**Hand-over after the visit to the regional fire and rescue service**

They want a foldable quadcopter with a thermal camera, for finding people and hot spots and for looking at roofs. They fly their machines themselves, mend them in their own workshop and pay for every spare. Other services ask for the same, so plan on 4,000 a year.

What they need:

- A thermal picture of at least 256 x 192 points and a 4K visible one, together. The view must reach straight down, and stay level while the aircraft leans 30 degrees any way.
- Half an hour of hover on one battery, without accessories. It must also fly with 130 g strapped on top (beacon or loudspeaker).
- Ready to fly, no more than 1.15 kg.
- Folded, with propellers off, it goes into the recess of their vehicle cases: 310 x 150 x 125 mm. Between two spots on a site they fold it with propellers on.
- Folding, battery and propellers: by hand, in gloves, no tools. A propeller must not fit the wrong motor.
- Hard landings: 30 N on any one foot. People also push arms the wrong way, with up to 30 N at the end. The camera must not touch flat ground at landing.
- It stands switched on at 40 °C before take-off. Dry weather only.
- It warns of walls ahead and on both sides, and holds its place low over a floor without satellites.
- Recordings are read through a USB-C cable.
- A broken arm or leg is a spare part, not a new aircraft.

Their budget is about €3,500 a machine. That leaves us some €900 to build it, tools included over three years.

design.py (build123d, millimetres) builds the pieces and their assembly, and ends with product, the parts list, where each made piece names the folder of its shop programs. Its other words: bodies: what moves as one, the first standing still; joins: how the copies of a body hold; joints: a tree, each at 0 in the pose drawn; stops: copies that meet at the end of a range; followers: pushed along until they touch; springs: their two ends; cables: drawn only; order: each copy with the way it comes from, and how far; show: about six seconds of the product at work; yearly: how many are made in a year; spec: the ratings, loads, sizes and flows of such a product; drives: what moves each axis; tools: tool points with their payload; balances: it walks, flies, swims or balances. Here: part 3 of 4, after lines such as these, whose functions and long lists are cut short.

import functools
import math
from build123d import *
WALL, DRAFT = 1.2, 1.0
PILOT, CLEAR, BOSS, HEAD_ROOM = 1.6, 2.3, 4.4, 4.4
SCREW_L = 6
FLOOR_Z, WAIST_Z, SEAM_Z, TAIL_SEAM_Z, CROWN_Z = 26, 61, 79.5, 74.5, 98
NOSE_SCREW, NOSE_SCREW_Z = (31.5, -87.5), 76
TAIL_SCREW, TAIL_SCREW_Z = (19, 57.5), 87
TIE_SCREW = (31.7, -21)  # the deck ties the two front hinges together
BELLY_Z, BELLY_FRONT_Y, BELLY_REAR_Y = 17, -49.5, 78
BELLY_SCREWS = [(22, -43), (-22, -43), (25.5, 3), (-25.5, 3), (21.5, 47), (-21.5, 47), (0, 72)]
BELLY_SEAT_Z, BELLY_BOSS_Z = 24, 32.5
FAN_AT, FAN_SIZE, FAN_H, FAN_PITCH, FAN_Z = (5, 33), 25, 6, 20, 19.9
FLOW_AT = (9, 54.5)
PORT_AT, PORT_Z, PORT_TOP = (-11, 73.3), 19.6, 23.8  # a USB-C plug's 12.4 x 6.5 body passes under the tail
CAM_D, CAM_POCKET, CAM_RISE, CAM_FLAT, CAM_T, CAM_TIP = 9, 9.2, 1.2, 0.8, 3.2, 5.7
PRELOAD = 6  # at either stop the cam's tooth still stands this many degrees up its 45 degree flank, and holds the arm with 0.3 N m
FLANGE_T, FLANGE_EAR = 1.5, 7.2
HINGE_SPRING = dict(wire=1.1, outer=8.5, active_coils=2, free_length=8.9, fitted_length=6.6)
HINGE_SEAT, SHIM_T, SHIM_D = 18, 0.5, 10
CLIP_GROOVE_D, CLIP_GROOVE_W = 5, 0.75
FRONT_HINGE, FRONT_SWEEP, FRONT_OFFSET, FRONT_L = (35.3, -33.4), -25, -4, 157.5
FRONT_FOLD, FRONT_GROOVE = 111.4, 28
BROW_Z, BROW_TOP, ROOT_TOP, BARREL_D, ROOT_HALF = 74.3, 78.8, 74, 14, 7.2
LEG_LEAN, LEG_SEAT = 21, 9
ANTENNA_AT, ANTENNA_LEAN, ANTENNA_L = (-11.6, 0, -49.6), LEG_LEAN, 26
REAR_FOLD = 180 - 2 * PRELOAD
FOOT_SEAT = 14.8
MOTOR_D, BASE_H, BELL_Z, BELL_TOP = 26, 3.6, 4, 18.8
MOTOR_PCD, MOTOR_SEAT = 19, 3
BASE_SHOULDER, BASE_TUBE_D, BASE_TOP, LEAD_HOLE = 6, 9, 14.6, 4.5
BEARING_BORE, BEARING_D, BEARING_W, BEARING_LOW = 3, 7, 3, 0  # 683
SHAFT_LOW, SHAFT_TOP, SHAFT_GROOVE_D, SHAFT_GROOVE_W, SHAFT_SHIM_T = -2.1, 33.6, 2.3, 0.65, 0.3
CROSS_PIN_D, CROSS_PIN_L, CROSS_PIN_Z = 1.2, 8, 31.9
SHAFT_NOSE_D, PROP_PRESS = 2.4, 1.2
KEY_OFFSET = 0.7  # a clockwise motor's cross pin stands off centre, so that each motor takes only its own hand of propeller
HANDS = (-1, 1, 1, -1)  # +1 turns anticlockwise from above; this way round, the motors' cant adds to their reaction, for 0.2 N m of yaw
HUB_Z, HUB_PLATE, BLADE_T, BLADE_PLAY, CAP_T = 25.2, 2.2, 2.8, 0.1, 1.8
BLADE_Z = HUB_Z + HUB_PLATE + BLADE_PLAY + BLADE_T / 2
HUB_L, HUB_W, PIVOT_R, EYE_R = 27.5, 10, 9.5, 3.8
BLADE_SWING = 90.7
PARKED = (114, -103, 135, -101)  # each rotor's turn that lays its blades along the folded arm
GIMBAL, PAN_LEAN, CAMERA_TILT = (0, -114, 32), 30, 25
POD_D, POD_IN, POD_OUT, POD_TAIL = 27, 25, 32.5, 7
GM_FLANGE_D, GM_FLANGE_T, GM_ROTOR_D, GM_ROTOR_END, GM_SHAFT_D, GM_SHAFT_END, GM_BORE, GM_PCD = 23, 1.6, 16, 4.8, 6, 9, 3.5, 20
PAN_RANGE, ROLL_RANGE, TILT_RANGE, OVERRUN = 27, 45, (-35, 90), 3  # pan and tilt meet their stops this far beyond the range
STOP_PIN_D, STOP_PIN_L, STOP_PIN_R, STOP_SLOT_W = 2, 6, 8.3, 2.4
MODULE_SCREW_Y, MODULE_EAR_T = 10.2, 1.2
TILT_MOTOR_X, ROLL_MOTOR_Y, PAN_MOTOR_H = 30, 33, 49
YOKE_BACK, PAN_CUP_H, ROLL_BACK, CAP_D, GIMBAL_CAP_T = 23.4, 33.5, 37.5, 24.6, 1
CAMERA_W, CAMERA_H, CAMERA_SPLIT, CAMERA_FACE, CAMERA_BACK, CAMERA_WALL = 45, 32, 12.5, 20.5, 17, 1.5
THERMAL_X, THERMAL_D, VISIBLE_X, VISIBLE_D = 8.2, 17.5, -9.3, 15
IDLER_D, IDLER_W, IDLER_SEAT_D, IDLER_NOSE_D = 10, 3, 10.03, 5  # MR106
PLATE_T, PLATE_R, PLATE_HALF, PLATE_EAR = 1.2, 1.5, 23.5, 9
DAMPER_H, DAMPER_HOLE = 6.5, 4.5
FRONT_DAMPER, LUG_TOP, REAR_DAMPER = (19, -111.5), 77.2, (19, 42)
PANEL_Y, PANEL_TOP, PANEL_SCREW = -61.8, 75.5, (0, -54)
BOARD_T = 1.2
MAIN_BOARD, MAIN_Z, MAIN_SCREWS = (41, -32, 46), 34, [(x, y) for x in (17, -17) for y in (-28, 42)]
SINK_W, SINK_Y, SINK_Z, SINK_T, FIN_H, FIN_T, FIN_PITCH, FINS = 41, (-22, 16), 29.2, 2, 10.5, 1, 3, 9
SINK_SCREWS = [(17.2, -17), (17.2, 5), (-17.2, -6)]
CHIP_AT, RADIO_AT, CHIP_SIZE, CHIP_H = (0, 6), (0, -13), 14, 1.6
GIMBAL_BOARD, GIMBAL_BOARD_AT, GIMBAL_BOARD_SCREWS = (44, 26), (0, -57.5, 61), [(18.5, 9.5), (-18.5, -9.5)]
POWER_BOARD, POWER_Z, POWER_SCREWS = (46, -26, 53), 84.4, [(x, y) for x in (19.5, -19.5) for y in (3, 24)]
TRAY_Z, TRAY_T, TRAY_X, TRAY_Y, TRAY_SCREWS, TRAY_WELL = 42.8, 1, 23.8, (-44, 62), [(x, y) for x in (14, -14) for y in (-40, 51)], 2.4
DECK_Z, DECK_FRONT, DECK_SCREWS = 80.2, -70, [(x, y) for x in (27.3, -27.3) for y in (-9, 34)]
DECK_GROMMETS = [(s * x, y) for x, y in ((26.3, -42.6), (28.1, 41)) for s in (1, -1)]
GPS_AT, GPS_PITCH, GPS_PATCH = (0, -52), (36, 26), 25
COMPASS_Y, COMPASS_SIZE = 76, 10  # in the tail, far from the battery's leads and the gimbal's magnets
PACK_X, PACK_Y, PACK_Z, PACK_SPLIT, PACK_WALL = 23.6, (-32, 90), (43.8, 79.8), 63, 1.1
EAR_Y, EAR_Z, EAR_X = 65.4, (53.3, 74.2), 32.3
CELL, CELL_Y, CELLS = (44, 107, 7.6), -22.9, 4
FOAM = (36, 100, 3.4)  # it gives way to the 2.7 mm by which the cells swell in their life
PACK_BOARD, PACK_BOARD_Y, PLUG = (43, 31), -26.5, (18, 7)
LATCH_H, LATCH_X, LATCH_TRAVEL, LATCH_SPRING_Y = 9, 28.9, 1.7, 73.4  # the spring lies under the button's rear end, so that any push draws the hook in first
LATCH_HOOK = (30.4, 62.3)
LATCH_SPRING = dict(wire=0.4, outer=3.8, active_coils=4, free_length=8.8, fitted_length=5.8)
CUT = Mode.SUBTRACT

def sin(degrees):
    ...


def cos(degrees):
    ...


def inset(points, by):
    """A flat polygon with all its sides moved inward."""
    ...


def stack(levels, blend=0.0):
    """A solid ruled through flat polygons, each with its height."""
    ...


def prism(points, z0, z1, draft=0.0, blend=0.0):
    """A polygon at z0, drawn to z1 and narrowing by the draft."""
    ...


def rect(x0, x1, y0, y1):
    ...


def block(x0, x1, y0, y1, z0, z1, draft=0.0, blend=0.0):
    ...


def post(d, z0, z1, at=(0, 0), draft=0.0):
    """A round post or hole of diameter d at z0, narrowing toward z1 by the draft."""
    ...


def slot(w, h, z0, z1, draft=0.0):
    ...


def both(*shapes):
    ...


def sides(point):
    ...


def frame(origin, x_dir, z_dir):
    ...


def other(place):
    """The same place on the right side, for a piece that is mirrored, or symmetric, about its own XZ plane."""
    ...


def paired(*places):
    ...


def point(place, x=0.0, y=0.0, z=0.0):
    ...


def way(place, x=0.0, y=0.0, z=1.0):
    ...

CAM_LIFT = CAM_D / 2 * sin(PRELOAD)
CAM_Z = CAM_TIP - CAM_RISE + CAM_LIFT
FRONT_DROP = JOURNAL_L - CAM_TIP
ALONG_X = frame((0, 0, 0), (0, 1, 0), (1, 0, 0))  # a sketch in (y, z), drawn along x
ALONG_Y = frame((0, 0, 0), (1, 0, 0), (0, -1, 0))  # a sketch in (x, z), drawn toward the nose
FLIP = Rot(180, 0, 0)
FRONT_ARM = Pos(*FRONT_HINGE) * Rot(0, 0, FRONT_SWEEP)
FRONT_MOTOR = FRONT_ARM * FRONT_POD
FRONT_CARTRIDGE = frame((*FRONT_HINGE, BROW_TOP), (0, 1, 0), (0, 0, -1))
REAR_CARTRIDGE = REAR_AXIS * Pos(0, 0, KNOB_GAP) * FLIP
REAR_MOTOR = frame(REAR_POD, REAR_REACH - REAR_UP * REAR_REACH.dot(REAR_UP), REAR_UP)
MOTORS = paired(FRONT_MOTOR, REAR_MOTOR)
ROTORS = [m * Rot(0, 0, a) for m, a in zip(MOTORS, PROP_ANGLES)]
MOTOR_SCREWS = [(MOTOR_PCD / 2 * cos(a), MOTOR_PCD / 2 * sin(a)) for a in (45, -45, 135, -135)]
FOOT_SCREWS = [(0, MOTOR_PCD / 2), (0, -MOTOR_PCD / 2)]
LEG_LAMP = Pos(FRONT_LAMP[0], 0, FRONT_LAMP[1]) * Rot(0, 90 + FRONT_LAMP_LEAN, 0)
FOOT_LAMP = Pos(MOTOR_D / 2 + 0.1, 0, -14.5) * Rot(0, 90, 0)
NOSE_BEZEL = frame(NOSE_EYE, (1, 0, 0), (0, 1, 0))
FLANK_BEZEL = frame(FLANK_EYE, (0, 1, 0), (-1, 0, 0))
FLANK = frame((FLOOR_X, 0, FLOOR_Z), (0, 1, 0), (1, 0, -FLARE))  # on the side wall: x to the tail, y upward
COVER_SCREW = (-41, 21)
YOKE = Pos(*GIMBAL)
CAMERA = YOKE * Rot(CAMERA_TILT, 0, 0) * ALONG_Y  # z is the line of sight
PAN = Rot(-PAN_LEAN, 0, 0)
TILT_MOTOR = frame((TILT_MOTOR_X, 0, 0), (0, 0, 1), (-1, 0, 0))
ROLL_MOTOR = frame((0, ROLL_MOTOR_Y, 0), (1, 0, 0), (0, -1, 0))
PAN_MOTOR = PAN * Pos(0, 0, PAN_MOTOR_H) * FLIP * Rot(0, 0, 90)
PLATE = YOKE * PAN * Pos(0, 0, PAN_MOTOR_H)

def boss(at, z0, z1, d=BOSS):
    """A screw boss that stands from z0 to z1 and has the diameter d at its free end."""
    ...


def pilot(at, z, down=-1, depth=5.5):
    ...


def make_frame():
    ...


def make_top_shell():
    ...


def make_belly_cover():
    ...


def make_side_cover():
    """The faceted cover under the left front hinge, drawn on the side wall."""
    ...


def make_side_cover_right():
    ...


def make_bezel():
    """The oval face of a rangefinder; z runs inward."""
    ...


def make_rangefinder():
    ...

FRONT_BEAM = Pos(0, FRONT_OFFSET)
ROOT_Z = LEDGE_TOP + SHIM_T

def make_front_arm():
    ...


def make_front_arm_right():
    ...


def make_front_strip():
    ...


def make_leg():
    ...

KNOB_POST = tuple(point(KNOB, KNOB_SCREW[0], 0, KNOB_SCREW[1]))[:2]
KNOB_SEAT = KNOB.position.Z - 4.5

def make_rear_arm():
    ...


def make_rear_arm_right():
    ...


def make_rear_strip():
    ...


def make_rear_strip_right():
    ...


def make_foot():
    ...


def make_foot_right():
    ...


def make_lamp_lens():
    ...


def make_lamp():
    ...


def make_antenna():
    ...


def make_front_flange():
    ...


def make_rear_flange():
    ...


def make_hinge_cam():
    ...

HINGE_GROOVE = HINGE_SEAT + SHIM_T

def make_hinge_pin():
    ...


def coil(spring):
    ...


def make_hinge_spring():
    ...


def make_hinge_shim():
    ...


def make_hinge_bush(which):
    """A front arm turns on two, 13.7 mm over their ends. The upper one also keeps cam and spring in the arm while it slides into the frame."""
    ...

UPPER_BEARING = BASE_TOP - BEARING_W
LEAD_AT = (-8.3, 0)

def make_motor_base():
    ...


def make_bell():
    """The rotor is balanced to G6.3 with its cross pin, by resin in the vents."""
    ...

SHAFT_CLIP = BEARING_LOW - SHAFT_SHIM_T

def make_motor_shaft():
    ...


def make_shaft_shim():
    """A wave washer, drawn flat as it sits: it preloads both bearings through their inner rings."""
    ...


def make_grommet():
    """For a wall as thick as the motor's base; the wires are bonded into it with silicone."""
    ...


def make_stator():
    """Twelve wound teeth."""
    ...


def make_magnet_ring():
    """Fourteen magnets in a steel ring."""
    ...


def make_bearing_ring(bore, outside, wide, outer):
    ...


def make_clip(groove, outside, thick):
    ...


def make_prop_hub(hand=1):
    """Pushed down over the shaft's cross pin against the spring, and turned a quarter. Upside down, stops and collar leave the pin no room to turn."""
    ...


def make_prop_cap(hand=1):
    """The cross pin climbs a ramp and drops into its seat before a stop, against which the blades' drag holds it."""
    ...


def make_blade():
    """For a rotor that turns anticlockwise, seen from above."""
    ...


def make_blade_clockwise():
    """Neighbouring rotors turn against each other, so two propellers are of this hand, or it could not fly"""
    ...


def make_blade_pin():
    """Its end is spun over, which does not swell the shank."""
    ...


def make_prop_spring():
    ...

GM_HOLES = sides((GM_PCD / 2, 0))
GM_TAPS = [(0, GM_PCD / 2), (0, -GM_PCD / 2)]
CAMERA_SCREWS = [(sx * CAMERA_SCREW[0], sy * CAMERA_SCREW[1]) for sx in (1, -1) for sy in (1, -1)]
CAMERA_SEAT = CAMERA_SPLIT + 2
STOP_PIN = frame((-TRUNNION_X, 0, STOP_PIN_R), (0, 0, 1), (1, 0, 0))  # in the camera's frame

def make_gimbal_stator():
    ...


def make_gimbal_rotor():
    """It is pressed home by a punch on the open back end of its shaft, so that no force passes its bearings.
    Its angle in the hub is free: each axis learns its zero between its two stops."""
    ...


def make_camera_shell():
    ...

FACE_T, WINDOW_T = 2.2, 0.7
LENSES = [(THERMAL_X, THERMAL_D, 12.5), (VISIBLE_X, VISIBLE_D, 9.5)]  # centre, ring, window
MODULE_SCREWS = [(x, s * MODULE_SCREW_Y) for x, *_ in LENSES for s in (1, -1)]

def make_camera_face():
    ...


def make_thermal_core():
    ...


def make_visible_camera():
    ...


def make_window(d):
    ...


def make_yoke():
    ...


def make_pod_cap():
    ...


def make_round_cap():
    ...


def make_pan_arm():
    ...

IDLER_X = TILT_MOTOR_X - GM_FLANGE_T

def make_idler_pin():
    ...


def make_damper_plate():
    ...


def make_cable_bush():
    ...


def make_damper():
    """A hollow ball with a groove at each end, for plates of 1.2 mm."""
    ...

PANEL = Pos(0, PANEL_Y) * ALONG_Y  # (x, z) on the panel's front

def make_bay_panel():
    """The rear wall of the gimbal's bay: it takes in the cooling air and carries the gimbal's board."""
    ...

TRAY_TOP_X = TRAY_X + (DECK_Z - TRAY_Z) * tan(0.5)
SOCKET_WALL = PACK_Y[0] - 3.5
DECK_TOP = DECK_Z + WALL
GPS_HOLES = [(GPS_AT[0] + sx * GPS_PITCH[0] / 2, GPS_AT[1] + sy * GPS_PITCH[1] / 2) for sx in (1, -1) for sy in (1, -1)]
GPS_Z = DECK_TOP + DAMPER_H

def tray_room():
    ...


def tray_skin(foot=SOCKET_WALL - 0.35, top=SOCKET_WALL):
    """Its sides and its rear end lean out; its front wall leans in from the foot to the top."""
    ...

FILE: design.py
def make_battery_tray():
    x, floor, well = TRAY_X + TRAY_T, TRAY_Z + TRAY_T, TRAY_Z - TRAY_WELL
    with BuildPart() as part:
        add([tray_skin(), *both(block(9.5, 19, TRAY_Y[0], SOCKET_WALL + 0.5, TRAY_Z, floor, blend=[2, 2, 0, 0]))])
        add([post(BOSS + 0.2, DECK_Z, DECK_Z - 7, p, DRAFT) for p in DECK_SCREWS] + both(*(block(x - 0.4, p[0], p[1] - 0.8, p[1] + 0.8, DECK_Z, DECK_Z - 6.9, 0.5) for p in DECK_SCREWS[:2])))
        add([boss(p, TRAY_Z + 0.5, well, HEAD_ROOM + 1.8) for p in TRAY_SCREWS])
        add([tray_room(), block(-PLUG[0] / 2, PLUG[0] / 2, SOCKET_WALL - 1, SOCKET_WALL + 2, PACK_SPLIT - PLUG[1] / 2, DECK_Z + 1, -0.6)], mode=CUT)
        add([block(-17, 17, y, y + 20, TRAY_Z - 1, floor + 1, blend=3) for y in (-29, -4, 21)], mode=CUT)
        add([post(d, z0, z1, p) for p in TRAY_SCREWS for d, z0, z1 in ((HEAD_ROOM, well + TRAY_T, floor + 1), (CLEAR, well, floor))] + [pilot(p, DECK_Z) for p in DECK_SCREWS], mode=CUT)
    return part.part


def make_deck():
    x = TRAY_TOP_X + TRAY_T
    with BuildPart() as part:
        with BuildSketch(Plane.XY.offset(DECK_Z)):
            with Locations((0, (DECK_FRONT + TRAY_Y[1]) / 2)):
                RectangleRounded(2 * x, TRAY_Y[1] - DECK_FRONT, 3)
            with Locations(*((p[0] - math.copysign(2, p[0]), p[1]) for p in DECK_SCREWS)):
                SlotOverall(9.4, 5.4)
            with Locations((0, TIE_SCREW[1])):
                SlotOverall(2 * TIE_SCREW[0] + 4.8, 4.8)
            with Locations((0, TIE_SCREW[1] - 2)):
                RectangleRounded(2 * TIE_SCREW[0] - 4, 14, 3)
            with Locations((0, COMPASS_Y - 6)):
                RectangleRounded(COMPASS_SIZE + 6, COMPASS_SIZE + 14, 2)
            with Locations((0, GPS_AT[1] + 0.5)):
                RectangleRounded(22, 23, 3, mode=CUT)
            with Locations((0, -2), (0, 35)):
                RectangleRounded(26, 26, 3, mode=CUT)
            with Locations(*GPS_HOLES):
                Circle(DAMPER_HOLE / 2, mode=CUT)
            with Locations(*DECK_SCREWS, *sides(TIE_SCREW)):
                Circle(CLEAR / 2, mode=CUT)
        extrude(amount=WALL)
        add(both(*(s for p in DECK_GROMMETS[::2] for s in (post(LEAD_HOLE + 2.4, DECK_Z, DECK_Z + BASE_H, p, DRAFT), block(x - 1, p[0], p[1] - 3, p[1] + 3, DECK_Z, DECK_TOP)))))
        add([post(LEAD_HOLE, DECK_Z, DECK_Z + BASE_H, p, -0.5) for p in DECK_GROMMETS], mode=CUT)
        add([boss(p, DECK_Z + WALL / 2, POWER_Z) for p in POWER_SCREWS] + [boss(p, DECK_Z + WALL / 2, TAIL_SCREW_Z) for p in sides(TAIL_SCREW)])
        add(block(-PLUG[0] / 2 + 0.3, PLUG[0] / 2 - 0.3, SOCKET_WALL - 0.3, SOCKET_WALL + TRAY_T, DECK_Z + WALL / 2, PACK_SPLIT + PLUG[1] / 2, 0.5))  # holds the plug down
        add(both(block(COMPASS_SIZE / 2 + 0.1, COMPASS_SIZE / 2 + 1.1, COMPASS_Y - 4, COMPASS_Y + 4, DECK_Z + WALL / 2, DECK_TOP + 1, DRAFT)))  # they square the compass
        add([pilot(p, POWER_Z, depth=5.4) for p in POWER_SCREWS] + [pilot(p, TAIL_SCREW_Z) for p in sides(TAIL_SCREW)], mode=CUT)
    return part.part


def bare_board(size, holes):
    with BuildPart() as part:
        with BuildSketch():
            RectangleRounded(*size, 2)
            if holes:
                with Locations(*holes):
                    Circle(1.1, mode=CUT)
        extrude(amount=BOARD_T)
    return part.part


def centred(board, screws):
    """Size, middle and holes of a board that is given by its width and the y of its ends."""
    middle = (board[1] + board[2]) / 2
    return (board[0], board[2] - board[1]), middle, [(x, y - middle) for x, y in screws]


MAIN_SIZE, MAIN_Y, MAIN_HOLES = centred(MAIN_BOARD, MAIN_SCREWS)
POWER_SIZE, POWER_Y, POWER_HOLES = centred(POWER_BOARD, POWER_SCREWS)
GIMBAL_BOARD_HOLES = [(-x, z) for x, z in GIMBAL_BOARD_SCREWS]
MAIN, POWER = Pos(0, MAIN_Y, MAIN_Z), Pos(0, POWER_Y, POWER_Z)
DRIVER = frame(GIMBAL_BOARD_AT, (-1, 0, 0), (0, 1, 0))
GUARD = frame((0, PACK_BOARD_Y, sum(PACK_Z) / 2), (-1, 0, 0), (0, 1, 0))


def make_main_board():
    return bare_board(MAIN_SIZE, MAIN_HOLES)


def make_power_board():
    return bare_board(POWER_SIZE, POWER_HOLES)


def make_gimbal_board():
    return bare_board(GIMBAL_BOARD, GIMBAL_BOARD_HOLES)


def make_pack_board():
    return bare_board(PACK_BOARD, [])


def sink_profile():
    fins = [(x + s * FIN_T / 2, z) for x in (FIN_PITCH * (k - (FINS - 1) / 2) for k in range(FINS)) for s, z in ((-1, 0), (-1, -FIN_H), (1, -FIN_H), (1, 0))]
    return [(-SINK_W / 2, 0), *fins, (SINK_W / 2, 0), (SINK_W / 2, SINK_T), (-SINK_W / 2, SINK_T)]


def make_heat_sink():
    with BuildPart() as part:
        with BuildSketch(Plane.XZ.offset(-SINK_Y[1])):
            Polygon(*sink_profile(), align=None)
        extrude(amount=SINK_Y[1] - SINK_Y[0])
        add([post(CLEAR, 0, SINK_T, p) for p in SINK_SCREWS], mode=CUT)
    return part.part


def make_tile(size, high):
    with BuildPart() as part:
        Box(size, size, high, align=(Align.CENTER, Align.CENTER, Align.MIN))
    return part.part


def make_fan():
    with BuildPart() as part:
        add(block(-FAN_SIZE / 2, FAN_SIZE / 2, -FAN_SIZE / 2, FAN_SIZE / 2, 0, FAN_H, blend=2))
        add([post(FAN_SIZE - 1.6, 0, FAN_H), *(post(2.2, 0, FAN_H, (x * FAN_PITCH / 2, y * FAN_PITCH / 2)) for x in (1, -1) for y in (1, -1))], mode=CUT)
        add([post(11, 0, FAN_H - 0.4), block(-12, 12, -0.8, 0.8, 0, 0.8), block(-0.8, 0.8, -12, 12, 0, 0.8)])
        with PolarLocations(0, 7):
            add(Pos(8, 0, 3.3) * Rot(45, 0, 0) * block(-3.2, 2.9, -2.6, 2.6, -0.2, 0.2))
    return part.part


def make_flow_sensor():
    with BuildPart() as part:
        add([block(-6, 6, -6.5, 6, 0, 3, blend=1), block(-6.5, 6.5, -6.5, 6.5, 3, 4)])
    return part.part


def make_port():
    with BuildPart() as part:
        add(block(-5, 5, -5, 2.1, 0, 1))
        add(Pos(0, 0, 2.55) * ALONG_Y * slot(8.9, 3.2, 3, -4.3))  # USB-C receptacle
        add(Pos(0, 0, 2.55) * ALONG_Y * slot(8.3, 2.6, 2, -4.3), mode=CUT)
        add(block(-3.3, 3.3, -2.1, 3, 2.2, 2.9))
    return part.part


def make_compass():
    with BuildPart() as part:
        Box(COMPASS_SIZE, COMPASS_SIZE, 1, align=(Align.CENTER, Align.CENTER, Align.MIN))
        add(block(-1.5, 1.5, -1.5, 1.5, 1, 2))
    return part.part


def make_satellite_module():
    w, l = GPS_PITCH[0] / 2 + 4, GPS_PITCH[1] / 2 + 4
    with BuildPart() as part:
        add([block(-w, w, -l, l, 0, PLATE_T, blend=2), block(-GPS_PATCH / 2, GPS_PATCH / 2, -GPS_PATCH / 2, GPS_PATCH / 2, PLATE_T, PLATE_T + 4, blend=2), block(-8, 8, -14, -2, 0, -2)])
        add([post(DAMPER_HOLE, 0, PLATE_T, (x - GPS_AT[0], y - GPS_AT[1])) for x, y in GPS_HOLES], mode=CUT)
    return part.part

# Battery; only its ears and latch buttons show
EAR = [(PACK_X - 1.5, EAR_Y), (EAR_X, EAR_Y), (25, 88), (PACK_X - 1.5, PACK_Y[1] - 0.5)]
BUTTON_Y, BUTTON_D = (67.7, 76.5), 5
SWITCH_W, SWITCH_DEPTH, SWITCH_PLAY = 8, 3, 0.15
CRADLE_WALL, CRADLE_RISE, CRADLE_R = 0.9, 2, 0.5


def pack_notches(top):
    """For the latches' arms and buttons, the plug and the power button."""
    up = 1 if top else -1
    start, notch = PACK_SPLIT - 0.01 * up, PACK_SPLIT + up * (LATCH_H / 2 + 0.15)
    return [*both(block(25.5, LATCH_X, EAR_Y - 1, EAR_Y + 1.6, start, notch, 0.5), block(27, 34, *BUTTON_Y, start, notch, 0.5)),
            block(-PLUG[0] / 2 - 0.1, PLUG[0] / 2 + 0.1, PACK_Y[0] - 1, PACK_Y[0] + 1.5, start, PACK_SPLIT + up * (PLUG[1] / 2 + 0.1), 0.5),
            ALONG_Y * post(BUTTON_D + 0.2, -PACK_Y[1] - 1, -PACK_Y[1] + 1.5, (0, PACK_SPLIT))]


def switch_cradle():
    """It takes the thumb's push from the back of the power button into the rear wall, clear of the cells"""
    half, wall = SWITCH_W / 2 + SWITCH_PLAY + CRADLE_R, PACK_Y[1] - PACK_WALL
    back, top, floor = wall - SWITCH_DEPTH - SWITCH_PLAY, PACK_SPLIT + CRADLE_RISE, PACK_Z[0] + PACK_WALL / 2
    with BuildPart() as part:
        add(block(-half - CRADLE_WALL, half + CRADLE_WALL, back - CRADLE_WALL, wall + PACK_WALL / 2, top, floor, -0.6, [CRADLE_R + CRADLE_WALL] * 2 + [0, 0]))
        add(block(-half, half, back, PACK_Y[1] + 1, top, floor, 0.6, CRADLE_R), mode=CUT)
        add(block(-SWITCH_W, SWITCH_W, wall - 1, PACK_Y[1], top, PACK_SPLIT, 0.6), mode=CUT)  # room for the upper shell
    return part.part


def pack_shell(top):
    """The upper or the lower shell, from the weld seam."""
    end, ear_end, up = PACK_Z[top], EAR_Z[top], 1 if top else -1
    plan, x = rect(-PACK_X, PACK_X, *PACK_Y), PACK_X - PACK_WALL
    pocket = [(PACK_X, EAR_Y + 1.2), (EAR_X - 1.6, EAR_Y + 1.2), (25.2, 84), (PACK_X, 84)]
    start = PACK_SPLIT - 0.01 * up
    with BuildPart() as part:
        add([prism(plan, PACK_SPLIT, end, 0.6, 2), *both(prism(EAR, PACK_SPLIT, ear_end, 0.6, [0, 1, 1, 0]))])
        add([prism(inset(plan, PACK_WALL), start, end - up * PACK_WALL, 0.6, 1), *both(prism(pocket, start, ear_end - up * PACK_WALL, 0.6))], mode=CUT)
        add(both(*(block(x - 1.8, x + 0.3, y, y + 1, end - 5.5 * up, end - up * PACK_WALL / 2, -0.6) for y in (PACK_BOARD_Y - 1.2, PACK_BOARD_Y + BOARD_T + 0.2))))
        add(pack_notches(top), mode=CUT)
        if not top:
            add(both(*(block(x - 1.4, x - 0.1, y, y + 1.4, PACK_SPLIT + 1.5, end + PACK_WALL / 2, -0.6) for y in (-30.2, 85.5))))  # they centre the upper shell
            add(switch_cradle())
            fillet(part.edges(Select.NEW).filter_by_position(Axis.Z, end, PACK_SPLIT - 1), CRADLE_R)
    return part.part


def make_pack_base():
    return pack_shell(False)


def make_pack_lid():
    return pack_shell(True)


def make_latch():
    back, arm = PACK_X + LATCH_TRAVEL, LATCH_X - 1.5
    plan = [(arm, 58.5), (LATCH_X - 0.2, 58.5), (LATCH_HOOK[0], 61.3), LATCH_HOOK, (LATCH_X, LATCH_HOOK[1]), (LATCH_X, BUTTON_Y[0] + 0.2), (33.2, 68.1), (33.5, 69), (31.2, 75.6), (30.4, 76.2),
            (arm - 0.1, 76.4), (26.9, 78), (back, 77.9), (back, 66.75), (arm, 66.7)]
    face = rect(50, 90, -LATCH_H / 2, LATCH_H / 2)
    with BuildPart() as part:
        add(prism(plan, -LATCH_H, LATCH_H))
        add(ALONG_X * stack([(inset(face, 0.1), back - 1), (face, arm), (inset(face, 0.1), 31), (inset(face, 1), 34)]), mode=Mode.INTERSECT)
        add(ALONG_X * post(LATCH_SPRING["outer"] + 0.3, PACK_X + LATCH_SPRING["fitted_length"], back - 0.1, (LATCH_SPRING_Y, 0), -DRAFT), mode=CUT)
    return part.part


def make_latch_spring():
    return coil(LATCH_SPRING)


def make_cell():
    with BuildPart() as part:
        with BuildSketch(Plane.XZ):
            with Locations((0, CELL[2] / 2)):
                RectangleRounded(CELL[0], CELL[2], 1.5)
        extrude(amount=-CELL[1])
    return part.part


def make_cell_foam():
    with BuildPart() as part:
        Box(*FOAM, align=(Align.CENTER, Align.CENTER, Align.MIN))
    return part.part


BLADES_AT = (-6, -2, 2, 6)


def make_pack_plug():
    """The blades stand in the aircraft, where they are dead once the pack is out."""
    w, h, wall = PLUG[0] / 2, PLUG[1] / 2, SOCKET_WALL - PACK_Y[0]
    with BuildPart() as part:
        add(block(-w, w, -9, 0, -h, h))
        add([block(-w - 1.5, w + 1.5, y, y + 1, -h - 1.2, h) for y in (wall - 1.3, wall + TRAY_T + 0.4)])
        add([block(x - 0.4, x + 0.4, 0, 4.7, -2.3, 2.3) for x in BLADES_AT])
    return part.part


def make_pack_socket():
    """The pack's live contacts lie sunk in slots, flush with its nose."""
    with BuildPart() as part:
        add(block(-PLUG[0] / 2, PLUG[0] / 2, 0, PACK_BOARD_Y - PACK_Y[0], -PLUG[1] / 2, PLUG[1] / 2))
        add([block(x - 0.4, x + 0.4, 0, 5, -2.4, 2.4) for x in BLADES_AT], mode=CUT)
    return part.part


def make_pack_button():
    with BuildPart() as part:
        add([block(-SWITCH_W / 2, SWITCH_W / 2, -SWITCH_W / 2, SWITCH_W / 2, 0, -SWITCH_DEPTH), post(BUTTON_D, 0, 1.8)])
    return part.part


# Standard parts
def make_screw(d, length, head_d, head_h, tip):
    """A pan head screw with a cross recess; its shank points to -z."""
    with BuildPart() as part:
        with BuildSketch(Plane.XZ):
            Polygon((0, -length), (tip[0] / 2, -length), (d / 2, tip[1] - length), (d / 2, 0), (head_d / 2, 0), (head_d / 2, 0.55 * head_h), (0.32 * head_d, head_h), (0, head_h), align=None)
        revolve(axis=Axis.Z)
        with PolarLocations(0, 2, angular_range=180):
            add(block(-0.25 * head_d, 0.25 * head_d, -0.1 * d, 0.1 * d, 0.5 * head_h, head_h), mode=CUT)
    return part.part


def make_tapping_screw(length):
    return make_screw(2, length, 3.8, 1.66, (0.4, 1.6))


def make_m2_screw(length):
    return make_screw(2, length, 4, 1.6, (1.5, 0.24))


def make_m16_screw(length):
    return make_screw(1.6, length, 3.2, 1.3, (1.2, 0.19))


def make_cross_pin():
    with BuildPart() as part:
        Cylinder(CROSS_PIN_D / 2, CROSS_PIN_L, align=(Align.CENTER, Align.CENTER, Align.MIN))
        chamfer(part.edges().filter_by(GeomType.CIRCLE), 0.12)
    return part.part


def make_stop_pin():
    with BuildPart() as part:
        Cylinder(STOP_PIN_D / 2, STOP_PIN_L, align=(Align.CENTER, Align.CENTER, Align.MIN))
        chamfer(part.edges().filter_by(GeomType.CIRCLE), 0.2)
    return part.part


# Where the copies stand. Sets of four run front left, front right, rear left, rear right.
CORNERS = ["front left", "front right", "rear left", "rear right"]
CARTRIDGES = paired(FRONT_CARTRIDGE, REAR_CARTRIDGE)
CAM_PLACES = paired(FRONT_CARTRIDGE * Rot(0, 0, -FRONT_GROOVE - PRELOAD) * Pos(0, 0, CAM_Z + FRONT_DROP), REAR_CARTRIDGE * Rot(0, 0, -PRELOAD) * Pos(0, 0, CAM_Z))
BLADE_PLACES = [r * Rot(0, 0, a) * Pos(PIVOT_R, 0, BLADE_Z) for r in ROTORS for a in (0, 180)]
ANTICLOCKWISE, CLOCKWISE = ([k for k in range(8) if HANDS[k // 2] == hand] for hand in (1, -1))
CROSS_PINS = [r * Pos(0, CROSS_PIN_L / 2 - KEY_OFFSET * (hand < 0), CROSS_PIN_Z) * Rot(90, 0, 0) for r, hand in zip(ROTORS, HANDS)]
LAMPS = paired(FRONT_MOTOR * LEG_LAMP, REAR_MOTOR * FOOT_LAMP)
ANTENNAS = paired(FRONT_MOTOR * Pos(*ANTENNA_AT) * Rot(0, ANTENNA_LEAN, 0))
BEZELS = [NOSE_BEZEL, *paired(FLANK_BEZEL)]
GIMBAL_MOTORS = [YOKE * m for m in (PAN_MOTOR, ROLL_MOTOR, TILT_MOTOR)]
IDLER = YOKE * frame((-IDLER_X, 0, 0), (0, 0, 1), (1, 0, 0))
DAMPERS = [*(Pos(*p, LUG_TOP) for p in sides(FRONT_DAMPER)), *(PANEL * Pos(*p) for p in sides(REAR_DAMPER)), *(Pos(*p, DECK_TOP) for p in GPS_HOLES)]
LATCHES = [Pos(0, 0, PACK_SPLIT) * Rot(0, a, 0) for a in (0, 180)]
LATCH_SPRINGS = [p * Pos(PACK_X, LATCH_SPRING_Y) * Rot(0, 90, 0) for p in LATCHES]
SCREWS = {
    "Belly screw": [Pos(*p, BELLY_SEAT_Z) * FLIP for p in BELLY_SCREWS] + [Pos(*PANEL_SCREW, FLOOR_Z - 1.2) * FLIP],
    "Shell screw": [*(Pos(*p, NOSE_SCREW_Z - 2) * FLIP for p in sides(NOSE_SCREW)), *(Pos(*p, TAIL_SCREW_Z + 1.5) for p in sides(TAIL_SCREW))],
    "Sink screw": [Pos(*p, SINK_Z + SINK_T) for p in SINK_SCREWS],
    "Board screw": [Pos(*p, MAIN_Z + BOARD_T) for p in MAIN_SCREWS],
    "Power screw": [Pos(*p, POWER_Z + BOARD_T) for p in POWER_SCREWS],
    "Bay screw": [*(Pos(*p, TRAY_Z - TRAY_WELL + TRAY_T) for p in TRAY_SCREWS), *(Pos(*p, DECK_TOP) for p in DECK_SCREWS + sides(TIE_SCREW))],
    "Hinge screw": [c * Pos(x, 0, -FLANGE_T) * FLIP for c in CARTRIDGES[:2] for x in (FLANGE_EAR, -FLANGE_EAR)] + [c * Pos(x, 0) for c in CARTRIDGES[2:] for x in (FLANGE_EAR, -FLANGE_EAR)],
    "Foot screw": [p for q in (*((*s, -FOOT_SEAT) for s in FOOT_SCREWS), (*KNOB_POST, KNOB_SEAT)) for p in paired(REAR_MOTOR * Pos(*q) * FLIP)],
    "Cover screw": [*paired(FLANK * Pos(*COVER_SCREW, 2.7)), *(DRIVER * Pos(*p, BOARD_T) for p in GIMBAL_BOARD_HOLES)],
    "Motor screw": [m * Pos(*p, -MOTOR_SEAT) * FLIP for m, n in zip(MOTORS, (2, 2, 4, 4)) for p in MOTOR_SCREWS[:n]],
    "Leg screw": [m * Pos(*p, -LEG_SEAT) * FLIP for m in MOTORS[:2] for p in MOTOR_SCREWS[2:]],
    "Camera screw": [CAMERA * Pos(*p, CAMERA_SEAT) for p in CAMERA_SCREWS],
    "Module screw": [CAMERA * Pos(*p, CAMERA_SPLIT - MODULE_EAR_T) * FLIP for p in MODULE_SCREWS],
    "Gimbal screw": [m * Pos(*p) * FLIP for m in GIMBAL_MOTORS[1:] for p in GM_HOLES],
    "Pan screw": [GIMBAL_MOTORS[0] * Pos(*p, -PLATE_T) * FLIP for p in GM_TAPS]}

if __name__ == "__main__":
    def copies(piece, places):
        return [place * piece for place in places]

    tapping, front_arm, rear_arm, rear_strip, foot, cover, blade = (make_tapping_screw(SCREW_L), make_front_arm(), make_rear_arm(), make_rear_strip(), make_foot(), make_side_cover(), make_blade())
    assembly = Compound(children=[
        Location() * make_frame(),  # Frame-1
        Location() * make_top_shell(),  # Top shell-1
        Location() * make_belly_cover(),  # Belly cover-1
        FLANK * cover,  # Side cover left-1
        other(FLANK) * make_side_cover_right(),  # Side cover right-1
        *copies(make_bezel(), BEZELS),  # Bezel
        *copies(make_rangefinder(), BEZELS),  # Rangefinder
        FRONT_ARM * front_arm,  # Front arm left-1
        other(FRONT_ARM) * make_front_arm_right(),  # Front arm right-1
        *copies(make_front_strip(), paired(FRONT_ARM * FRONT_BEAM)),  # Front strip
        *copies(make_leg(), MOTORS[:2]),  # Leg
        *copies(make_antenna(), ANTENNAS),  # Antenna
        MOTORS[2] * rear_arm,  # Rear arm left-1
        MOTORS[3] * make_rear_arm_right(),  # Rear arm right-1
        MOTORS[2] * rear_strip,  # Rear strip left-1
        MOTORS[3] * make_rear_strip_right(),  # Rear strip right-1
        MOTORS[2] * foot,  # Foot left-1
        MOTORS[3] * make_foot_right(),  # Foot right-1
        *copies(make_lamp_lens(), LAMPS),  # Lamp lens
        *copies(make_lamp(), LAMPS),  # Lamp
        *copies(make_front_flange(), CARTRIDGES[:2]),  # Front hinge flange
        *copies(make_rear_flange(), CARTRIDGES[2:]),  # Rear hinge flange
        *copies(make_hinge_pin(), CARTRIDGES),  # Hinge pin
        *copies(make_hinge_cam(), CAM_PLACES),  # Hinge cam
        *copies(make_hinge_spring(), [p * Pos(0, 0, CAM_T) for p in CAM_PLACES]),  # Hinge spring
        *copies(make_hinge_bush("upper"), [Pos(*p, ROOT_TOP) * FLIP for p in sides(FRONT_HINGE)]),  # Upper hinge bush
        *copies(make_hinge_bush("lower"), [Pos(*p, ROOT_Z) for p in sides(FRONT_HINGE)]),  # Lower hinge bush
        *copies(make_hinge_shim(), [c * Pos(0, 0, HINGE_SEAT) for c in CARTRIDGES[2:]]),  # Hinge shim
        *copies(make_clip(CLIP_GROOVE_D, 11, 0.7), [c * Pos(0, 0, HINGE_GROOVE) * Rot(0, 0, a) for c, a in zip(CARTRIDGES[2:], (90, -90))]),  # Hinge clip
        *copies(make_motor_base(), MOTORS),  # Motor base
        *copies(make_stator(), MOTORS),  # Stator
        *copies(make_bearing_ring(BEARING_BORE, BEARING_D, BEARING_W, True), [m * Pos(0, 0, z) for m in MOTORS for z in (BEARING_LOW, UPPER_BEARING)]),  # Motor bearing outer
        *copies(make_bearing_ring(BEARING_BORE, BEARING_D, BEARING_W, False), [m * Pos(0, 0, z) for m in MOTORS for z in (BEARING_LOW, UPPER_BEARING)]),  # Motor bearing inner
        *copies(make_motor_shaft(), ROTORS),  # Motor shaft
        *copies(make_bell(), ROTORS),  # Bell
        *copies(make_magnet_ring(), ROTORS),  # Magnet ring
        *copies(make_shaft_shim(), [r * Pos(0, 0, SHAFT_CLIP) for r in ROTORS]),  # Shaft shim
        *copies(make_clip(SHAFT_GROOVE_D, 6, 0.6), [r * Pos(0, 0, SHAFT_CLIP - 0.6) for r in ROTORS]),  # Shaft clip
        *copies(make_grommet(), [*(m * Pos(*LEAD_AT) for m in MOTORS), *(Pos(*p, DECK_Z) for p in DECK_GROMMETS)]),  # Grommet
        *copies(make_prop_spring(), [r * Pos(0, 0, BELL_TOP) for r in ROTORS]),  # Propeller spring
        *copies(make_cross_pin(), CROSS_PINS),  # Cross pin
        *copies(make_prop_hub(), [ROTORS[k // 2] for k in ANTICLOCKWISE[::2]]),  # Propeller hub
        *copies(make_prop_hub(-1), [ROTORS[k // 2] for k in CLOCKWISE[::2]]),  # Propeller hub clockwise
        *copies(make_prop_cap(), [ROTORS[k // 2] for k in ANTICLOCKWISE[::2]]),  # Propeller cap
        *copies(make_prop_cap(-1), [ROTORS[k // 2] for k in CLOCKWISE[::2]]),  # Propeller cap clockwise
        *copies(make_blade_pin(), [p * Pos(0, 0, -BLADE_Z) for p in BLADE_PLACES]),  # Blade pin
        *copies(blade, [BLADE_PLACES[k] for k in ANTICLOCKWISE]),  # Blade anticlockwise
        *copies(make_blade_clockwise(), [BLADE_PLACES[k] for k in CLOCKWISE]),  # Blade clockwise
        PANEL * make_bay_panel(),  # Bay panel-1
        PLATE * make_damper_plate(),  # Damper plate-1
        PLATE * make_cable_bush(),  # Cable bush-1
        *copies(make_damper(), DAMPERS),  # Damper
        YOKE * make_pan_arm(),  # Pan arm-1
        YOKE * make_yoke(),  # Yoke-1
        *copies(make_gimbal_stator(), GIMBAL_MOTORS),  # Gimbal stator
        *copies(make_gimbal_rotor(), GIMBAL_MOTORS),  # Gimbal rotor
        IDLER * make_bearing_ring(GM_SHAFT_D, IDLER_D, IDLER_W, True),  # Idler bearing outer-1
        IDLER * make_bearing_ring(GM_SHAFT_D, IDLER_D, IDLER_W, False),  # Idler bearing inner-1
        IDLER * make_idler_pin(),  # Idler pin-1
        *copies(make_pod_cap(), paired(YOKE * ALONG_X * Pos(0, 0, POD_OUT - GIMBAL_CAP_T))),  # Pod cap
        *copies(make_round_cap(), [YOKE * PAN * Pos(0, 0, PAN_CUP_H), GIMBAL_MOTORS[1] * Pos(0, 0, ROLL_MOTOR_Y - ROLL_BACK)]),  # Round cap
        CAMERA * make_camera_shell(),  # Camera shell-1
        CAMERA * make_camera_face(),  # Camera face-1
        CAMERA * STOP_PIN * Pos(0, 0, -STOP_PIN_L / 2) * make_stop_pin(),  # Stop pin-1
        CAMERA * Pos(THERMAL_X, 0) * make_thermal_core(),  # Thermal core-1
        CAMERA * Pos(VISIBLE_X, 0) * make_visible_camera(),  # Visible camera-1
        CAMERA * Pos(THERMAL_X, 0, CAMERA_FACE - 0.5 - WINDOW_T) * make_window(LENSES[0][2]),  # Thermal window-1
        CAMERA * Pos(VISIBLE_X, 0, CAMERA_FACE - 0.5 - WINDOW_T) * make_window(LENSES[1][2]),  # Camera window-1
        DRIVER * make_gimbal_board(),  # Gimbal board-1
        MAIN * make_main_board(),  # Main board-1
        Pos(*CHIP_AT, MAIN_Z - CHIP_H) * make_tile(CHIP_SIZE, CHIP_H),  # Processor-1
        Pos(*RADIO_AT, MAIN_Z - CHIP_H) * make_tile(CHIP_SIZE, CHIP_H),  # Radio module-1
        *copies(make_tile(CHIP_SIZE, MAIN_Z - CHIP_H - SINK_Z - SINK_T), [Pos(*p, SINK_Z + SINK_T) for p in (CHIP_AT, RADIO_AT)]),  # Thermal pad
        Pos(0, 0, SINK_Z) * make_heat_sink(),  # Heat sink-1
        Pos(*FAN_AT, FAN_Z) * make_fan(),  # Fan-1
        Pos(*FLOW_AT, BELLY_Z + WALL) * make_flow_sensor(),  # Flow sensor-1
        Pos(*PORT_AT, PORT_Z) * make_port(),  # Port-1
        Location() * make_battery_tray(),  # Battery tray-1
        Location() * make_deck(),  # Deck-1
        POWER * make_power_board(),  # Power board-1
        Pos(*GPS_AT, GPS_Z) * make_satellite_module(),  # Satellite module-1
        Pos(0, COMPASS_Y, DECK_TOP) * make_compass(),  # Compass-1
        Pos(0, PACK_Y[0], PACK_SPLIT) * make_pack_plug(),  # Battery plug-1
        Location() * make_pack_base(),  # Battery base-1
        Location() * make_pack_lid(),  # Battery lid-1
        *copies(make_cell(), [Pos(0, CELL_Y, PACK_Z[0] + PACK_WALL + k * CELL[2]) for k in range(CELLS)]),  # Cell
        Pos(0, CELL_Y + CELL[1] / 2, PACK_Z[0] + PACK_WALL + CELLS * CELL[2]) * make_cell_foam(),  # Cell foam-1
        GUARD * make_pack_board(),  # Battery board-1
        Pos(0, PACK_Y[0], PACK_SPLIT) * make_pack_socket(),  # Battery socket-1
        frame((0, PACK_Y[1] - PACK_WALL - 0.06, PACK_SPLIT), (1, 0, 0), (0, 1, 0)) * make_pack_button(),  # Power button-1
        *copies(make_latch(), LATCHES),  # Latch
        *copies(make_latch_spring(), LATCH_SPRINGS),  # Latch spring
        *copies(tapping, SCREWS["Belly screw"]),  # Belly screw
        *copies(tapping, SCREWS["Shell screw"]),  # Shell screw
        *copies(tapping, SCREWS["Sink screw"]),  # Sink screw
        *copies(tapping, SCREWS["Board screw"]),  # Board screw
        *copies(tapping, SCREWS["Bay screw"]),  # Bay screw
        *copies(tapping, SCREWS["Hinge screw"]),  # Hinge screw
        *copies(tapping, SCREWS["Foot screw"]),  # Foot screw
        *copies(make_tapping_screw(5), SCREWS["Cover screw"]),  # Cover screw
        *copies(make_tapping_screw(5), SCREWS["Power screw"]),  # Power screw
        *copies(make_m2_screw(6), SCREWS["Motor screw"]),  # Motor screw
        *copies(make_m2_screw(12), SCREWS["Leg screw"]),  # Leg screw
        *copies(make_m16_screw(5), SCREWS["Camera screw"]),  # Camera screw
        *copies(make_m16_screw(4), SCREWS["Module screw"]),  # Module screw
        *copies(make_m16_screw(4), SCREWS["Gimbal screw"]),  # Gimbal screw
        *copies(make_m16_screw(3), SCREWS["Pan screw"]),  # Pan screw
    ])


def named(piece, *numbers):
    return [f"{piece}-{n}" for n in numbers]


def xyz(v):
    return [round(c, 4) for c in v]


def put(names, side=None, travel=20):
    step = {"put": [names] if isinstance(names, str) else names}
    return step | {"from": xyz(Vector(side).normalized()), "travel": travel} if side is not None else step


def drive_in(piece, *numbers):
    return put(named(piece, *numbers), way(SCREWS[piece][numbers[0] - 1]), 14)


def group(name, *steps):
    return {"group": name, "steps": list(steps)}


def hinge(name, on, moves, place, **more):
    return {"name": name, "type": "hinge", "on": on, "moves": moves, "at": xyz(place.position), "axis": xyz(way(place)), **more}


UP, DOWN, AFT, FORE = Vector(0, 0, 1), Vector(0, 0, -1), Vector(0, 1, 0), Vector(0, -1, 0)
ARMS = ["Front arm left-1", "Front arm right-1", "Rear arm left-1", "Rear arm right-1"]
STRIPS = ["Front strip-1", "Front strip-2", "Rear strip left-1", "Rear strip right-1"]
FEET = ["Leg-1", "Leg-2", "Foot left-1", "Foot right-1"]
BLADES = {k: f"Blade {hand}-{n + 1}" for hand, group_ in (("anticlockwise", ANTICLOCKWISE), ("clockwise", CLOCKWISE)) for n, k in enumerate(group_)}
MOTOR_SCREW_NUMBERS = [(1, 2), (3, 4), (5, 6, 7, 8), (9, 10, 11, 12)]
bodies, joins, joints, stops, springs, followers, drives, arm_steps, prop_steps = {"frame": ["Frame-1"]}, [], [], [], [], [], [], [], []

# Glue is retaining compound on metal seats and peelable tape on caps, sensors, cells and pad. Welds are ultrasonic; their energy directors are not drawn
for k, corner in enumerate(CORNERS):
    n, front, hand = k + 1, k < 2, -1 if k % 2 else 1
    arm, rotor, propeller, cam = (f"{corner} {what}" for what in ("arm", "rotor", "propeller", "cam"))
    own = lambda *pieces: [f"{piece}-{n}" for piece in pieces]
    pair = (2 * n - 1, 2 * n)
    up, pin = way(MOTORS[k]), way(CARTRIDGES[k])
    flange = f"{'Front' if front else 'Rear'} hinge flange-{k % 2 + 1}"
    cartridge = [flange, *own("Hinge pin"), *named("Hinge screw", *pair)]
    hub, cap = (f"Propeller {part}{' clockwise' * (HANDS[k] < 0)}-{k // 2 + 1}" for part in ("hub", "cap"))
    bushes = own("Upper hinge bush", "Lower hinge bush")
    bodies[arm] = [ARMS[k], STRIPS[k], FEET[k], *own("Lamp lens", "Lamp", "Motor base", "Grommet", "Stator"), *named("Motor bearing outer", *pair), *named("Motor screw", *MOTOR_SCREW_NUMBERS[k]),
                   *([*own("Antenna", "Hinge spring"), *bushes, *named("Leg screw", *pair)] if front else [*cartridge, f"Hinge clip-{n - 2}", *named("Foot screw", n - 2, n, n + 2)])]
    bodies[rotor] = own("Motor shaft", "Bell", "Magnet ring", "Shaft shim", "Shaft clip", "Propeller spring", "Cross pin") + named("Motor bearing inner", *pair)
    bodies[propeller] = [hub, cap, *named("Blade pin", *pair)]
    bodies[cam] = own("Hinge cam")
    joins += [[ARMS[k], STRIPS[k], "weld"], [*own("Lamp lens"), FEET[k], "glue"], [*own("Lamp", "Lamp lens"), "glue"], [*own("Stator", "Motor base"), "glue"], [*own("Magnet ring", "Bell"), "glue"], [*own("Grommet", "Motor base"), "snap"],
              [*own("Bell", "Motor shaft"), "press"], [*own("Cross pin", "Motor shaft"), "press"], [*own("Hinge pin"), flange, "press"],
              *([f"Motor bearing outer-{b}", *own("Motor base"), "press"] for b in pair), *([f"Blade pin-{b}", part, "stake"] for b in pair for part in (hub, cap))]
    joins += [[*own("Antenna"), FEET[k], "glue"], *([bush, ARMS[k], "press"] for bush in bushes)] * front

    # Each arm folds from 0 toward plus; the rear ones fold first, with the blades laid along the arms.
    fold = FRONT_FOLD if front else REAR_FOLD
    parked = {f"{CORNERS[j]} spin": PARKED[j] for j in ((k, k + 2) if front else (k,))} | ({f"{CORNERS[k + 2]} fold": REAR_FOLD} if front else {})
    joints.append({"name": f"{corner} fold", "type": "hinge", "on": "frame", "moves": arm, "at": xyz(CARTRIDGES[k].position), "axis": xyz(pin * (-hand if front else hand)),
                   "range": [0, fold], "after": parked, "lifted": True, "holds_by": [*own("Hinge cam"), flange]})
    stops += [{"joint": f"{corner} fold", "at": at, "between": [ARMS[k], "Frame-1"]} for at in (0, fold)]
    seat = arm if front else "frame"
    joints.append({"name": f"{corner} detent", "type": "slide", "on": seat, "moves": cam, "at": xyz(CAM_PLACES[k].position), "axis": xyz(pin), "range": [-CAM_LIFT, CAM_RISE + 0.1 - CAM_LIFT]})
    followers.append({"joint": f"{corner} detent", "between": [*own("Hinge cam"), flange], "toward": -1})
    springs.append({"copy": f"Hinge spring-{n}", "from": [cam, xyz(point(CAM_PLACES[k], z=CAM_T))], "to": [seat, xyz(point(CAM_PLACES[k], z=CAM_T + HINGE_SPRING["fitted_length"]))]})
    joints.append(hinge(f"{corner} spin", arm, rotor, MOTORS[k] * Pos(0, 0, BASE_TOP / 2)))
    drives.append({"joint": f"{corner} spin", "by": own("Stator", "Magnet ring"), "rated": 0.06, "peak": 0.1, "speed": 66000, "brake": False})  # it hovers at 7,400 rpm and 0.032 N m; 11,000 rpm lift 5.5 N
    # Pressed to its stop, a propeller also turns a quarter and lifts off
    joints.append({"name": f"{corner} release", "type": "slide", "on": rotor, "moves": propeller, "at": xyz(point(ROTORS[k], z=BLADE_Z)), "axis": xyz(-up), "range": [0, PROP_PRESS]})
    stops += [{"joint": f"{corner} release", "at": at, "between": [part, *own(piece)]} for at, part, piece in ((0, cap, "Cross pin"), (PROP_PRESS, hub, "Motor shaft"))]
    springs.append({"copy": f"Propeller spring-{n}", "from": [rotor, xyz(point(ROTORS[k], z=BELL_TOP))], "to": [propeller, xyz(point(ROTORS[k], z=HUB_Z))]})
    for b in pair:
        name = f"{corner} blade {b - 2 * k}"
        bodies[name] = [BLADES[b - 1]]
        joints.append(hinge(f"{name} pivot", propeller, name, BLADE_PLACES[b - 1], range=[-BLADE_SWING, BLADE_SWING], holds_by="load"))
        stops += [{"joint": f"{name} pivot", "at": at, "between": [BLADES[b - 1], hub]} for at in (-BLADE_SWING, BLADE_SWING)]

    lamp_way = way(LAMPS[k])
    motor = [group(f"rotor {n}", put(own("Motor shaft")), put(own("Bell"), up, 35), put(own("Magnet ring"), -up, 20)),
             group(f"motor {n}", put(own("Motor base")), put(own("Grommet"), -up, 6), put(own("Stator"), up, 15),
                   *(put([f"Motor bearing outer-{b}", f"Motor bearing inner-{b}"], up * s, 8) for b, s in zip(pair, (-1, 1))),
                   put(f"@rotor {n}", up, 22), put(own("Shaft shim"), -up, 4), put(own("Shaft clip"), way(ROTORS[k], -1, 0, 0), 18)),
             group(f"lamp {n}", put(own("Lamp lens")), put(own("Lamp"), -lamp_way, 5)),
             group(f"cartridge {n}", put(flange), put(own("Hinge pin"), -pin, 28))]
    detent = [put(own("Hinge spring"), -pin, 22), put(own("Hinge cam"), -pin, 16)]
    # The leads are laid into the open channel and through the root before the strip closes it; the lamp's crimped contacts get their housing above the deck.
    if front:
        outward = Vector(hand * cos(FRONT_SWEEP / 2), sin(FRONT_SWEEP / 2), 0)
        arm_steps += [*motor, group(f"leg {n}", put(FEET[k]), put(own("Antenna"), way(ANTENNAS[k]), 45), put(f"@lamp {n}", lamp_way, 5)),
                      group(f"arm {n}", put(ARMS[k]), put(bushes[1], DOWN, 5), *detent, put(bushes[0], UP, 6), put(f"@motor {n}", up, 10), drive_in("Motor screw", *MOTOR_SCREW_NUMBERS[k]),
                            put(f"@leg {n}", -up, 10), drive_in("Leg screw", *pair), put(STRIPS[k], up, 40)),
                      put(f"@arm {n}", outward, 25), put(f"@cartridge {n}", UP, 28), drive_in("Hinge screw", *pair)]
    else:
        arm_steps += [*motor, group(f"arm {n}", put(ARMS[k]), put(f"@cartridge {n}", pin, 8), drive_in("Hinge screw", *pair), put(f"@motor {n}", up, 10), drive_in("Motor screw", *MOTOR_SCREW_NUMBERS[k]),
                                    put(FEET[k], -up, 10), drive_in("Foot screw", n - 2, n), put(f"@lamp {n}", lamp_way, 5), put(STRIPS[k], up, 40), drive_in("Foot screw", n + 2)),
                      *detent, put(f"@arm {n}", -pin, 30), put(f"Hinge shim-{n - 2}", pin, 6), put(f"Hinge clip-{n - 2}", UP, 15)]
    prop_steps += [group(f"propeller {n}", put(hub), put([BLADES[b - 1] for b in pair], up, 8), put(cap, up, 8), put(named("Blade pin", *pair), -up, 10)),
                   put(own("Propeller spring"), up, 20), put(f"@propeller {n}", up, 12), put(own("Cross pin"), way(ROTORS[k], 0, 1, 0), 12)]

bodies |= {
    "pan arm": ["Pan arm-1", "Gimbal rotor-1", "Gimbal stator-2", "Round cap-1", "Round cap-2", *named("Gimbal screw", 1, 2)],
    "yoke": ["Yoke-1", "Gimbal rotor-2", "Gimbal stator-3", "Idler bearing outer-1", "Pod cap-1", "Pod cap-2", *named("Gimbal screw", 3, 4)],
    "camera": ["Camera shell-1", "Camera face-1", "Thermal core-1", "Visible camera-1", "Thermal window-1", "Camera window-1", "Gimbal rotor-3", "Idler pin-1", "Idler bearing inner-1", "Stop pin-1",
               *named("Camera screw", 1, 2, 3, 4), *named("Module screw", 1, 2, 3, 4)],
    "battery": ["Battery base-1", "Battery lid-1", *named("Cell", 1, 2, 3, 4), "Cell foam-1", "Battery board-1", "Battery socket-1", "Power button-1", *named("Latch spring", 1, 2)],
    "left latch": ["Latch-1"], "right latch": ["Latch-2"]}
joints += [hinge("pan", "frame", "pan arm", YOKE * PAN * Pos(0, 0, PAN_MOTOR_H - 3), range=[-PAN_RANGE, PAN_RANGE]),
           hinge("roll", "pan arm", "yoke", GIMBAL_MOTORS[1] * Pos(0, 0, 3), range=[-ROLL_RANGE, ROLL_RANGE]),  # beyond that, the pods stop on the pan cup
           hinge("tilt", "yoke", "camera", YOKE * ALONG_X, range=[end - CAMERA_TILT for end in TILT_RANGE]),
           {"name": "battery slide", "type": "slide", "on": "frame", "moves": "battery", "at": [0, 0, PACK_SPLIT], "axis": [0, 1, 0], "range": [0, 125], "comes_out": True,
            "after": {"left release": LATCH_TRAVEL, "right release": LATCH_TRAVEL}, "holds_by": ["Latch-1", "Frame-1"]}]
stops.append({"joint": "battery slide", "at": 0, "between": ["Battery plug-1", "Battery socket-1"]})
drives += [{"joint": name, "by": named("Gimbal stator", n) + named("Gimbal rotor", n), "rated": 0.015, "peak": 0.025, "speed": 100, "brake": False} for n, name in enumerate(("pan", "roll", "tilt"), 1)]
for n, side in enumerate(("left", "right"), 1):
    seat = LATCH_SPRINGS[n - 1]
    joints.append({"name": f"{side} release", "type": "slide", "on": "battery", "moves": f"{side} latch", "at": xyz(point(seat, z=3)), "axis": xyz(-way(seat)), "range": [0, LATCH_TRAVEL]})
    stops += [{"joint": f"{side} release", "at": at, "between": [f"Latch-{n}", "Battery base-1"]} for at in (0, LATCH_TRAVEL)]
    springs.append({"copy": f"Latch spring-{n}", "from": ["battery", xyz(seat.position)], "to": [f"{side} latch", xyz(point(seat, z=LATCH_SPRING["fitted_length"]))]})

joins += [*([f"Bezel-{n}", "Top shell-1", "glue"] for n in (1, 2, 3)), *([f"Rangefinder-{n}", f"Bezel-{n}", "glue"] for n in (1, 2, 3)),
          ["Gimbal rotor-1", "Pan arm-1", "press"], ["Gimbal rotor-2", "Yoke-1", "press"], ["Gimbal rotor-3", "Camera shell-1", "press"], ["Idler pin-1", "Camera shell-1", "press"],
          ["Idler bearing outer-1", "Yoke-1", "glue"], *([f"Pod cap-{n}", "Yoke-1", "glue"] for n in (1, 2)), *([f"Round cap-{n}", "Pan arm-1", "glue"] for n in (1, 2)),
          *([part, "Camera face-1", "glue"] for part in ("Thermal window-1", "Camera window-1")), ["Stop pin-1", "Camera shell-1", "press"], ["Compass-1", "Deck-1", "glue"],
          *([f"Damper-{n}", part, "snap"] for n, parts in enumerate([("Frame-1", "Damper plate-1")] * 2 + [("Bay panel-1", "Damper plate-1")] * 2 + [("Deck-1", "Satellite module-1")] * 4, 1) for part in parts),
          *([f"Grommet-{n}", "Deck-1", "snap"] for n in (5, 6, 7, 8)), ["Cable bush-1", "Damper plate-1", "glue"],
          *([chip, "Main board-1", "solder"] for chip in ("Processor-1", "Radio module-1")), *([f"Thermal pad-{n}", "Heat sink-1", "glue"] for n in (1, 2)), *([part, "Belly cover-1", "glue"] for part in ("Fan-1", "Flow sensor-1", "Port-1")),
          ["Battery lid-1", "Battery base-1", "weld"], ["Cell-1", "Battery base-1", "glue"], *([f"Cell-{n}", f"Cell-{n + 1}", "glue"] for n in (1, 2, 3)),
          ["Cell foam-1", "Cell-4", "glue"], ["Battery socket-1", "Battery board-1", "solder"], ["Power button-1", "Battery base-1", "glue"]]

sight, pan_up = way(CAMERA), way(PLATE)
aircraft = [
    put("Frame-1"), *arm_steps,
    *(step for n, side in enumerate(("left", "right"), 1) for step in (put(f"Side cover {side}-1", way(SCREWS["Cover screw"][n - 1]), 6), drive_in("Cover screw", n))),
    put("Heat sink-1", UP, 70), drive_in("Sink screw", 1, 2, 3), put(named("Thermal pad", 1, 2), UP, 60),
    group("main board", put("Main board-1"), put(["Processor-1", "Radio module-1"], DOWN, 5)), put("@main board", UP, 60), drive_in("Board screw", 1, 2, 3, 4),
    group("belly", put("Belly cover-1"), put(["Fan-1", "Flow sensor-1", "Port-1"], UP, 12)), put("@belly", DOWN, 12), drive_in("Belly screw", 1, 2, 3, 4, 5, 6, 7),  # its leads are plugged while the main board lies open
    group("plate", put("Damper plate-1"), put("Cable bush-1", pan_up, 4)),
    group("mount", put("Bay panel-1"), put("Gimbal board-1", AFT, 8), drive_in("Cover screw", 3, 4), put(named("Damper", 3, 4), FORE, 6), put("@plate", FORE, 6)),
    put(named("Damper", 1, 2), UP, 6), put("@mount", UP, 65), drive_in("Belly screw", 8),
    group("optics", put("Camera face-1"), put(["Thermal core-1", "Visible camera-1"], -sight, 12), drive_in("Module screw", 1, 2, 3, 4), put(["Thermal window-1", "Camera window-1"], sight, 4)),
    group("head", put("Camera shell-1"), put("@optics", sight, 30), drive_in("Camera screw", 1, 2, 3, 4)),
    group("pan drive", put("Pan arm-1"), put(["Gimbal stator-2", "Gimbal rotor-2"], AFT, 16), drive_in("Gimbal screw", 1, 2), put(["Gimbal stator-1", "Gimbal rotor-1"], pan_up, 12)),
    group("gimbal", put("Yoke-1"), put("@pan drive", AFT, 12), put("@head", FORE, 40), put(["Gimbal stator-3", "Gimbal rotor-3"], (1, 0, 0), 15), drive_in("Gimbal screw", 3, 4),
          put(["Idler bearing outer-1", "Idler bearing inner-1"], (-1, 0, 0), 10), put(["Idler pin-1", "Stop pin-1"], (-1, 0, 0), 14),
          put("Pod cap-1", (1, 0, 0), 4), put("Pod cap-2", (-1, 0, 0), 4), put("Round cap-2", AFT, 4), put("Round cap-1", -pan_up, 4) | {"path": [xyz(-pan_up * 3), [35, 0, 0]]}),  # caps last, after pressing and threading
    put("@gimbal", -pan_up, 60), drive_in("Pan screw", 1, 2),
    put("Battery tray-1", UP, 50), drive_in("Bay screw", 1, 2, 3, 4), put("Battery plug-1", UP, 25),
    group("deck", put("Deck-1"), put(named("Damper", 5, 6, 7, 8), UP, 6), put(named("Grommet", 5, 6, 7, 8), UP, 6), put(["Satellite module-1", "Compass-1"], UP, 6), put("Power board-1", UP, 10), drive_in("Power screw", 1, 2, 3, 4)),
    put("@deck", UP, 20), drive_in("Bay screw", 5, 6, 7, 8, 9, 10),
    *(group(f"eye {n}", put(f"Bezel-{n}"), put(f"Rangefinder-{n}", way(b), 8)) for n, b in enumerate(BEZELS, 1)),
    group("top", put("Top shell-1"), *(put(f"@eye {n}", way(b), 10) | {"path": [xyz(way(b) * 8), [0, 0, -30]]} for n, b in enumerate(BEZELS, 1))),
    put("@top", UP, 30), drive_in("Shell screw", 1, 2), drive_in("Shell screw", 3, 4),
    *prop_steps]
# The cells' tabs are soldered through the board's slots on the bench, and stack and board then go into the case together
order = [
    group("guard", put("Battery board-1"), put("Battery socket-1", FORE, 5)),
    put("Battery base-1"), *(put(f"Cell-{n}", UP, 25) for n in (1, 2, 3, 4)), put("Cell foam-1", UP, 10), put("@guard", UP, 35), put("Power button-1", UP, 10),
    *(step for n, s in enumerate(LATCH_SPRINGS, 1) for step in (group(f"latch {n}", put(f"Latch-{n}"), put(f"Latch spring-{n}", -way(s), 8)), put(f"@latch {n}", UP, 10))), put("Battery lid-1", UP, 20),
    group("aircraft", *aircraft), put("@aircraft", FORE, 130) | {"aside": {"Latch-1": [-LATCH_TRAVEL, 0, 0], "Latch-2": [LATCH_TRAVEL, 0, 0]}}]


def on(body, place, *points):
    return [(body, point(place, *p)) for p in points]
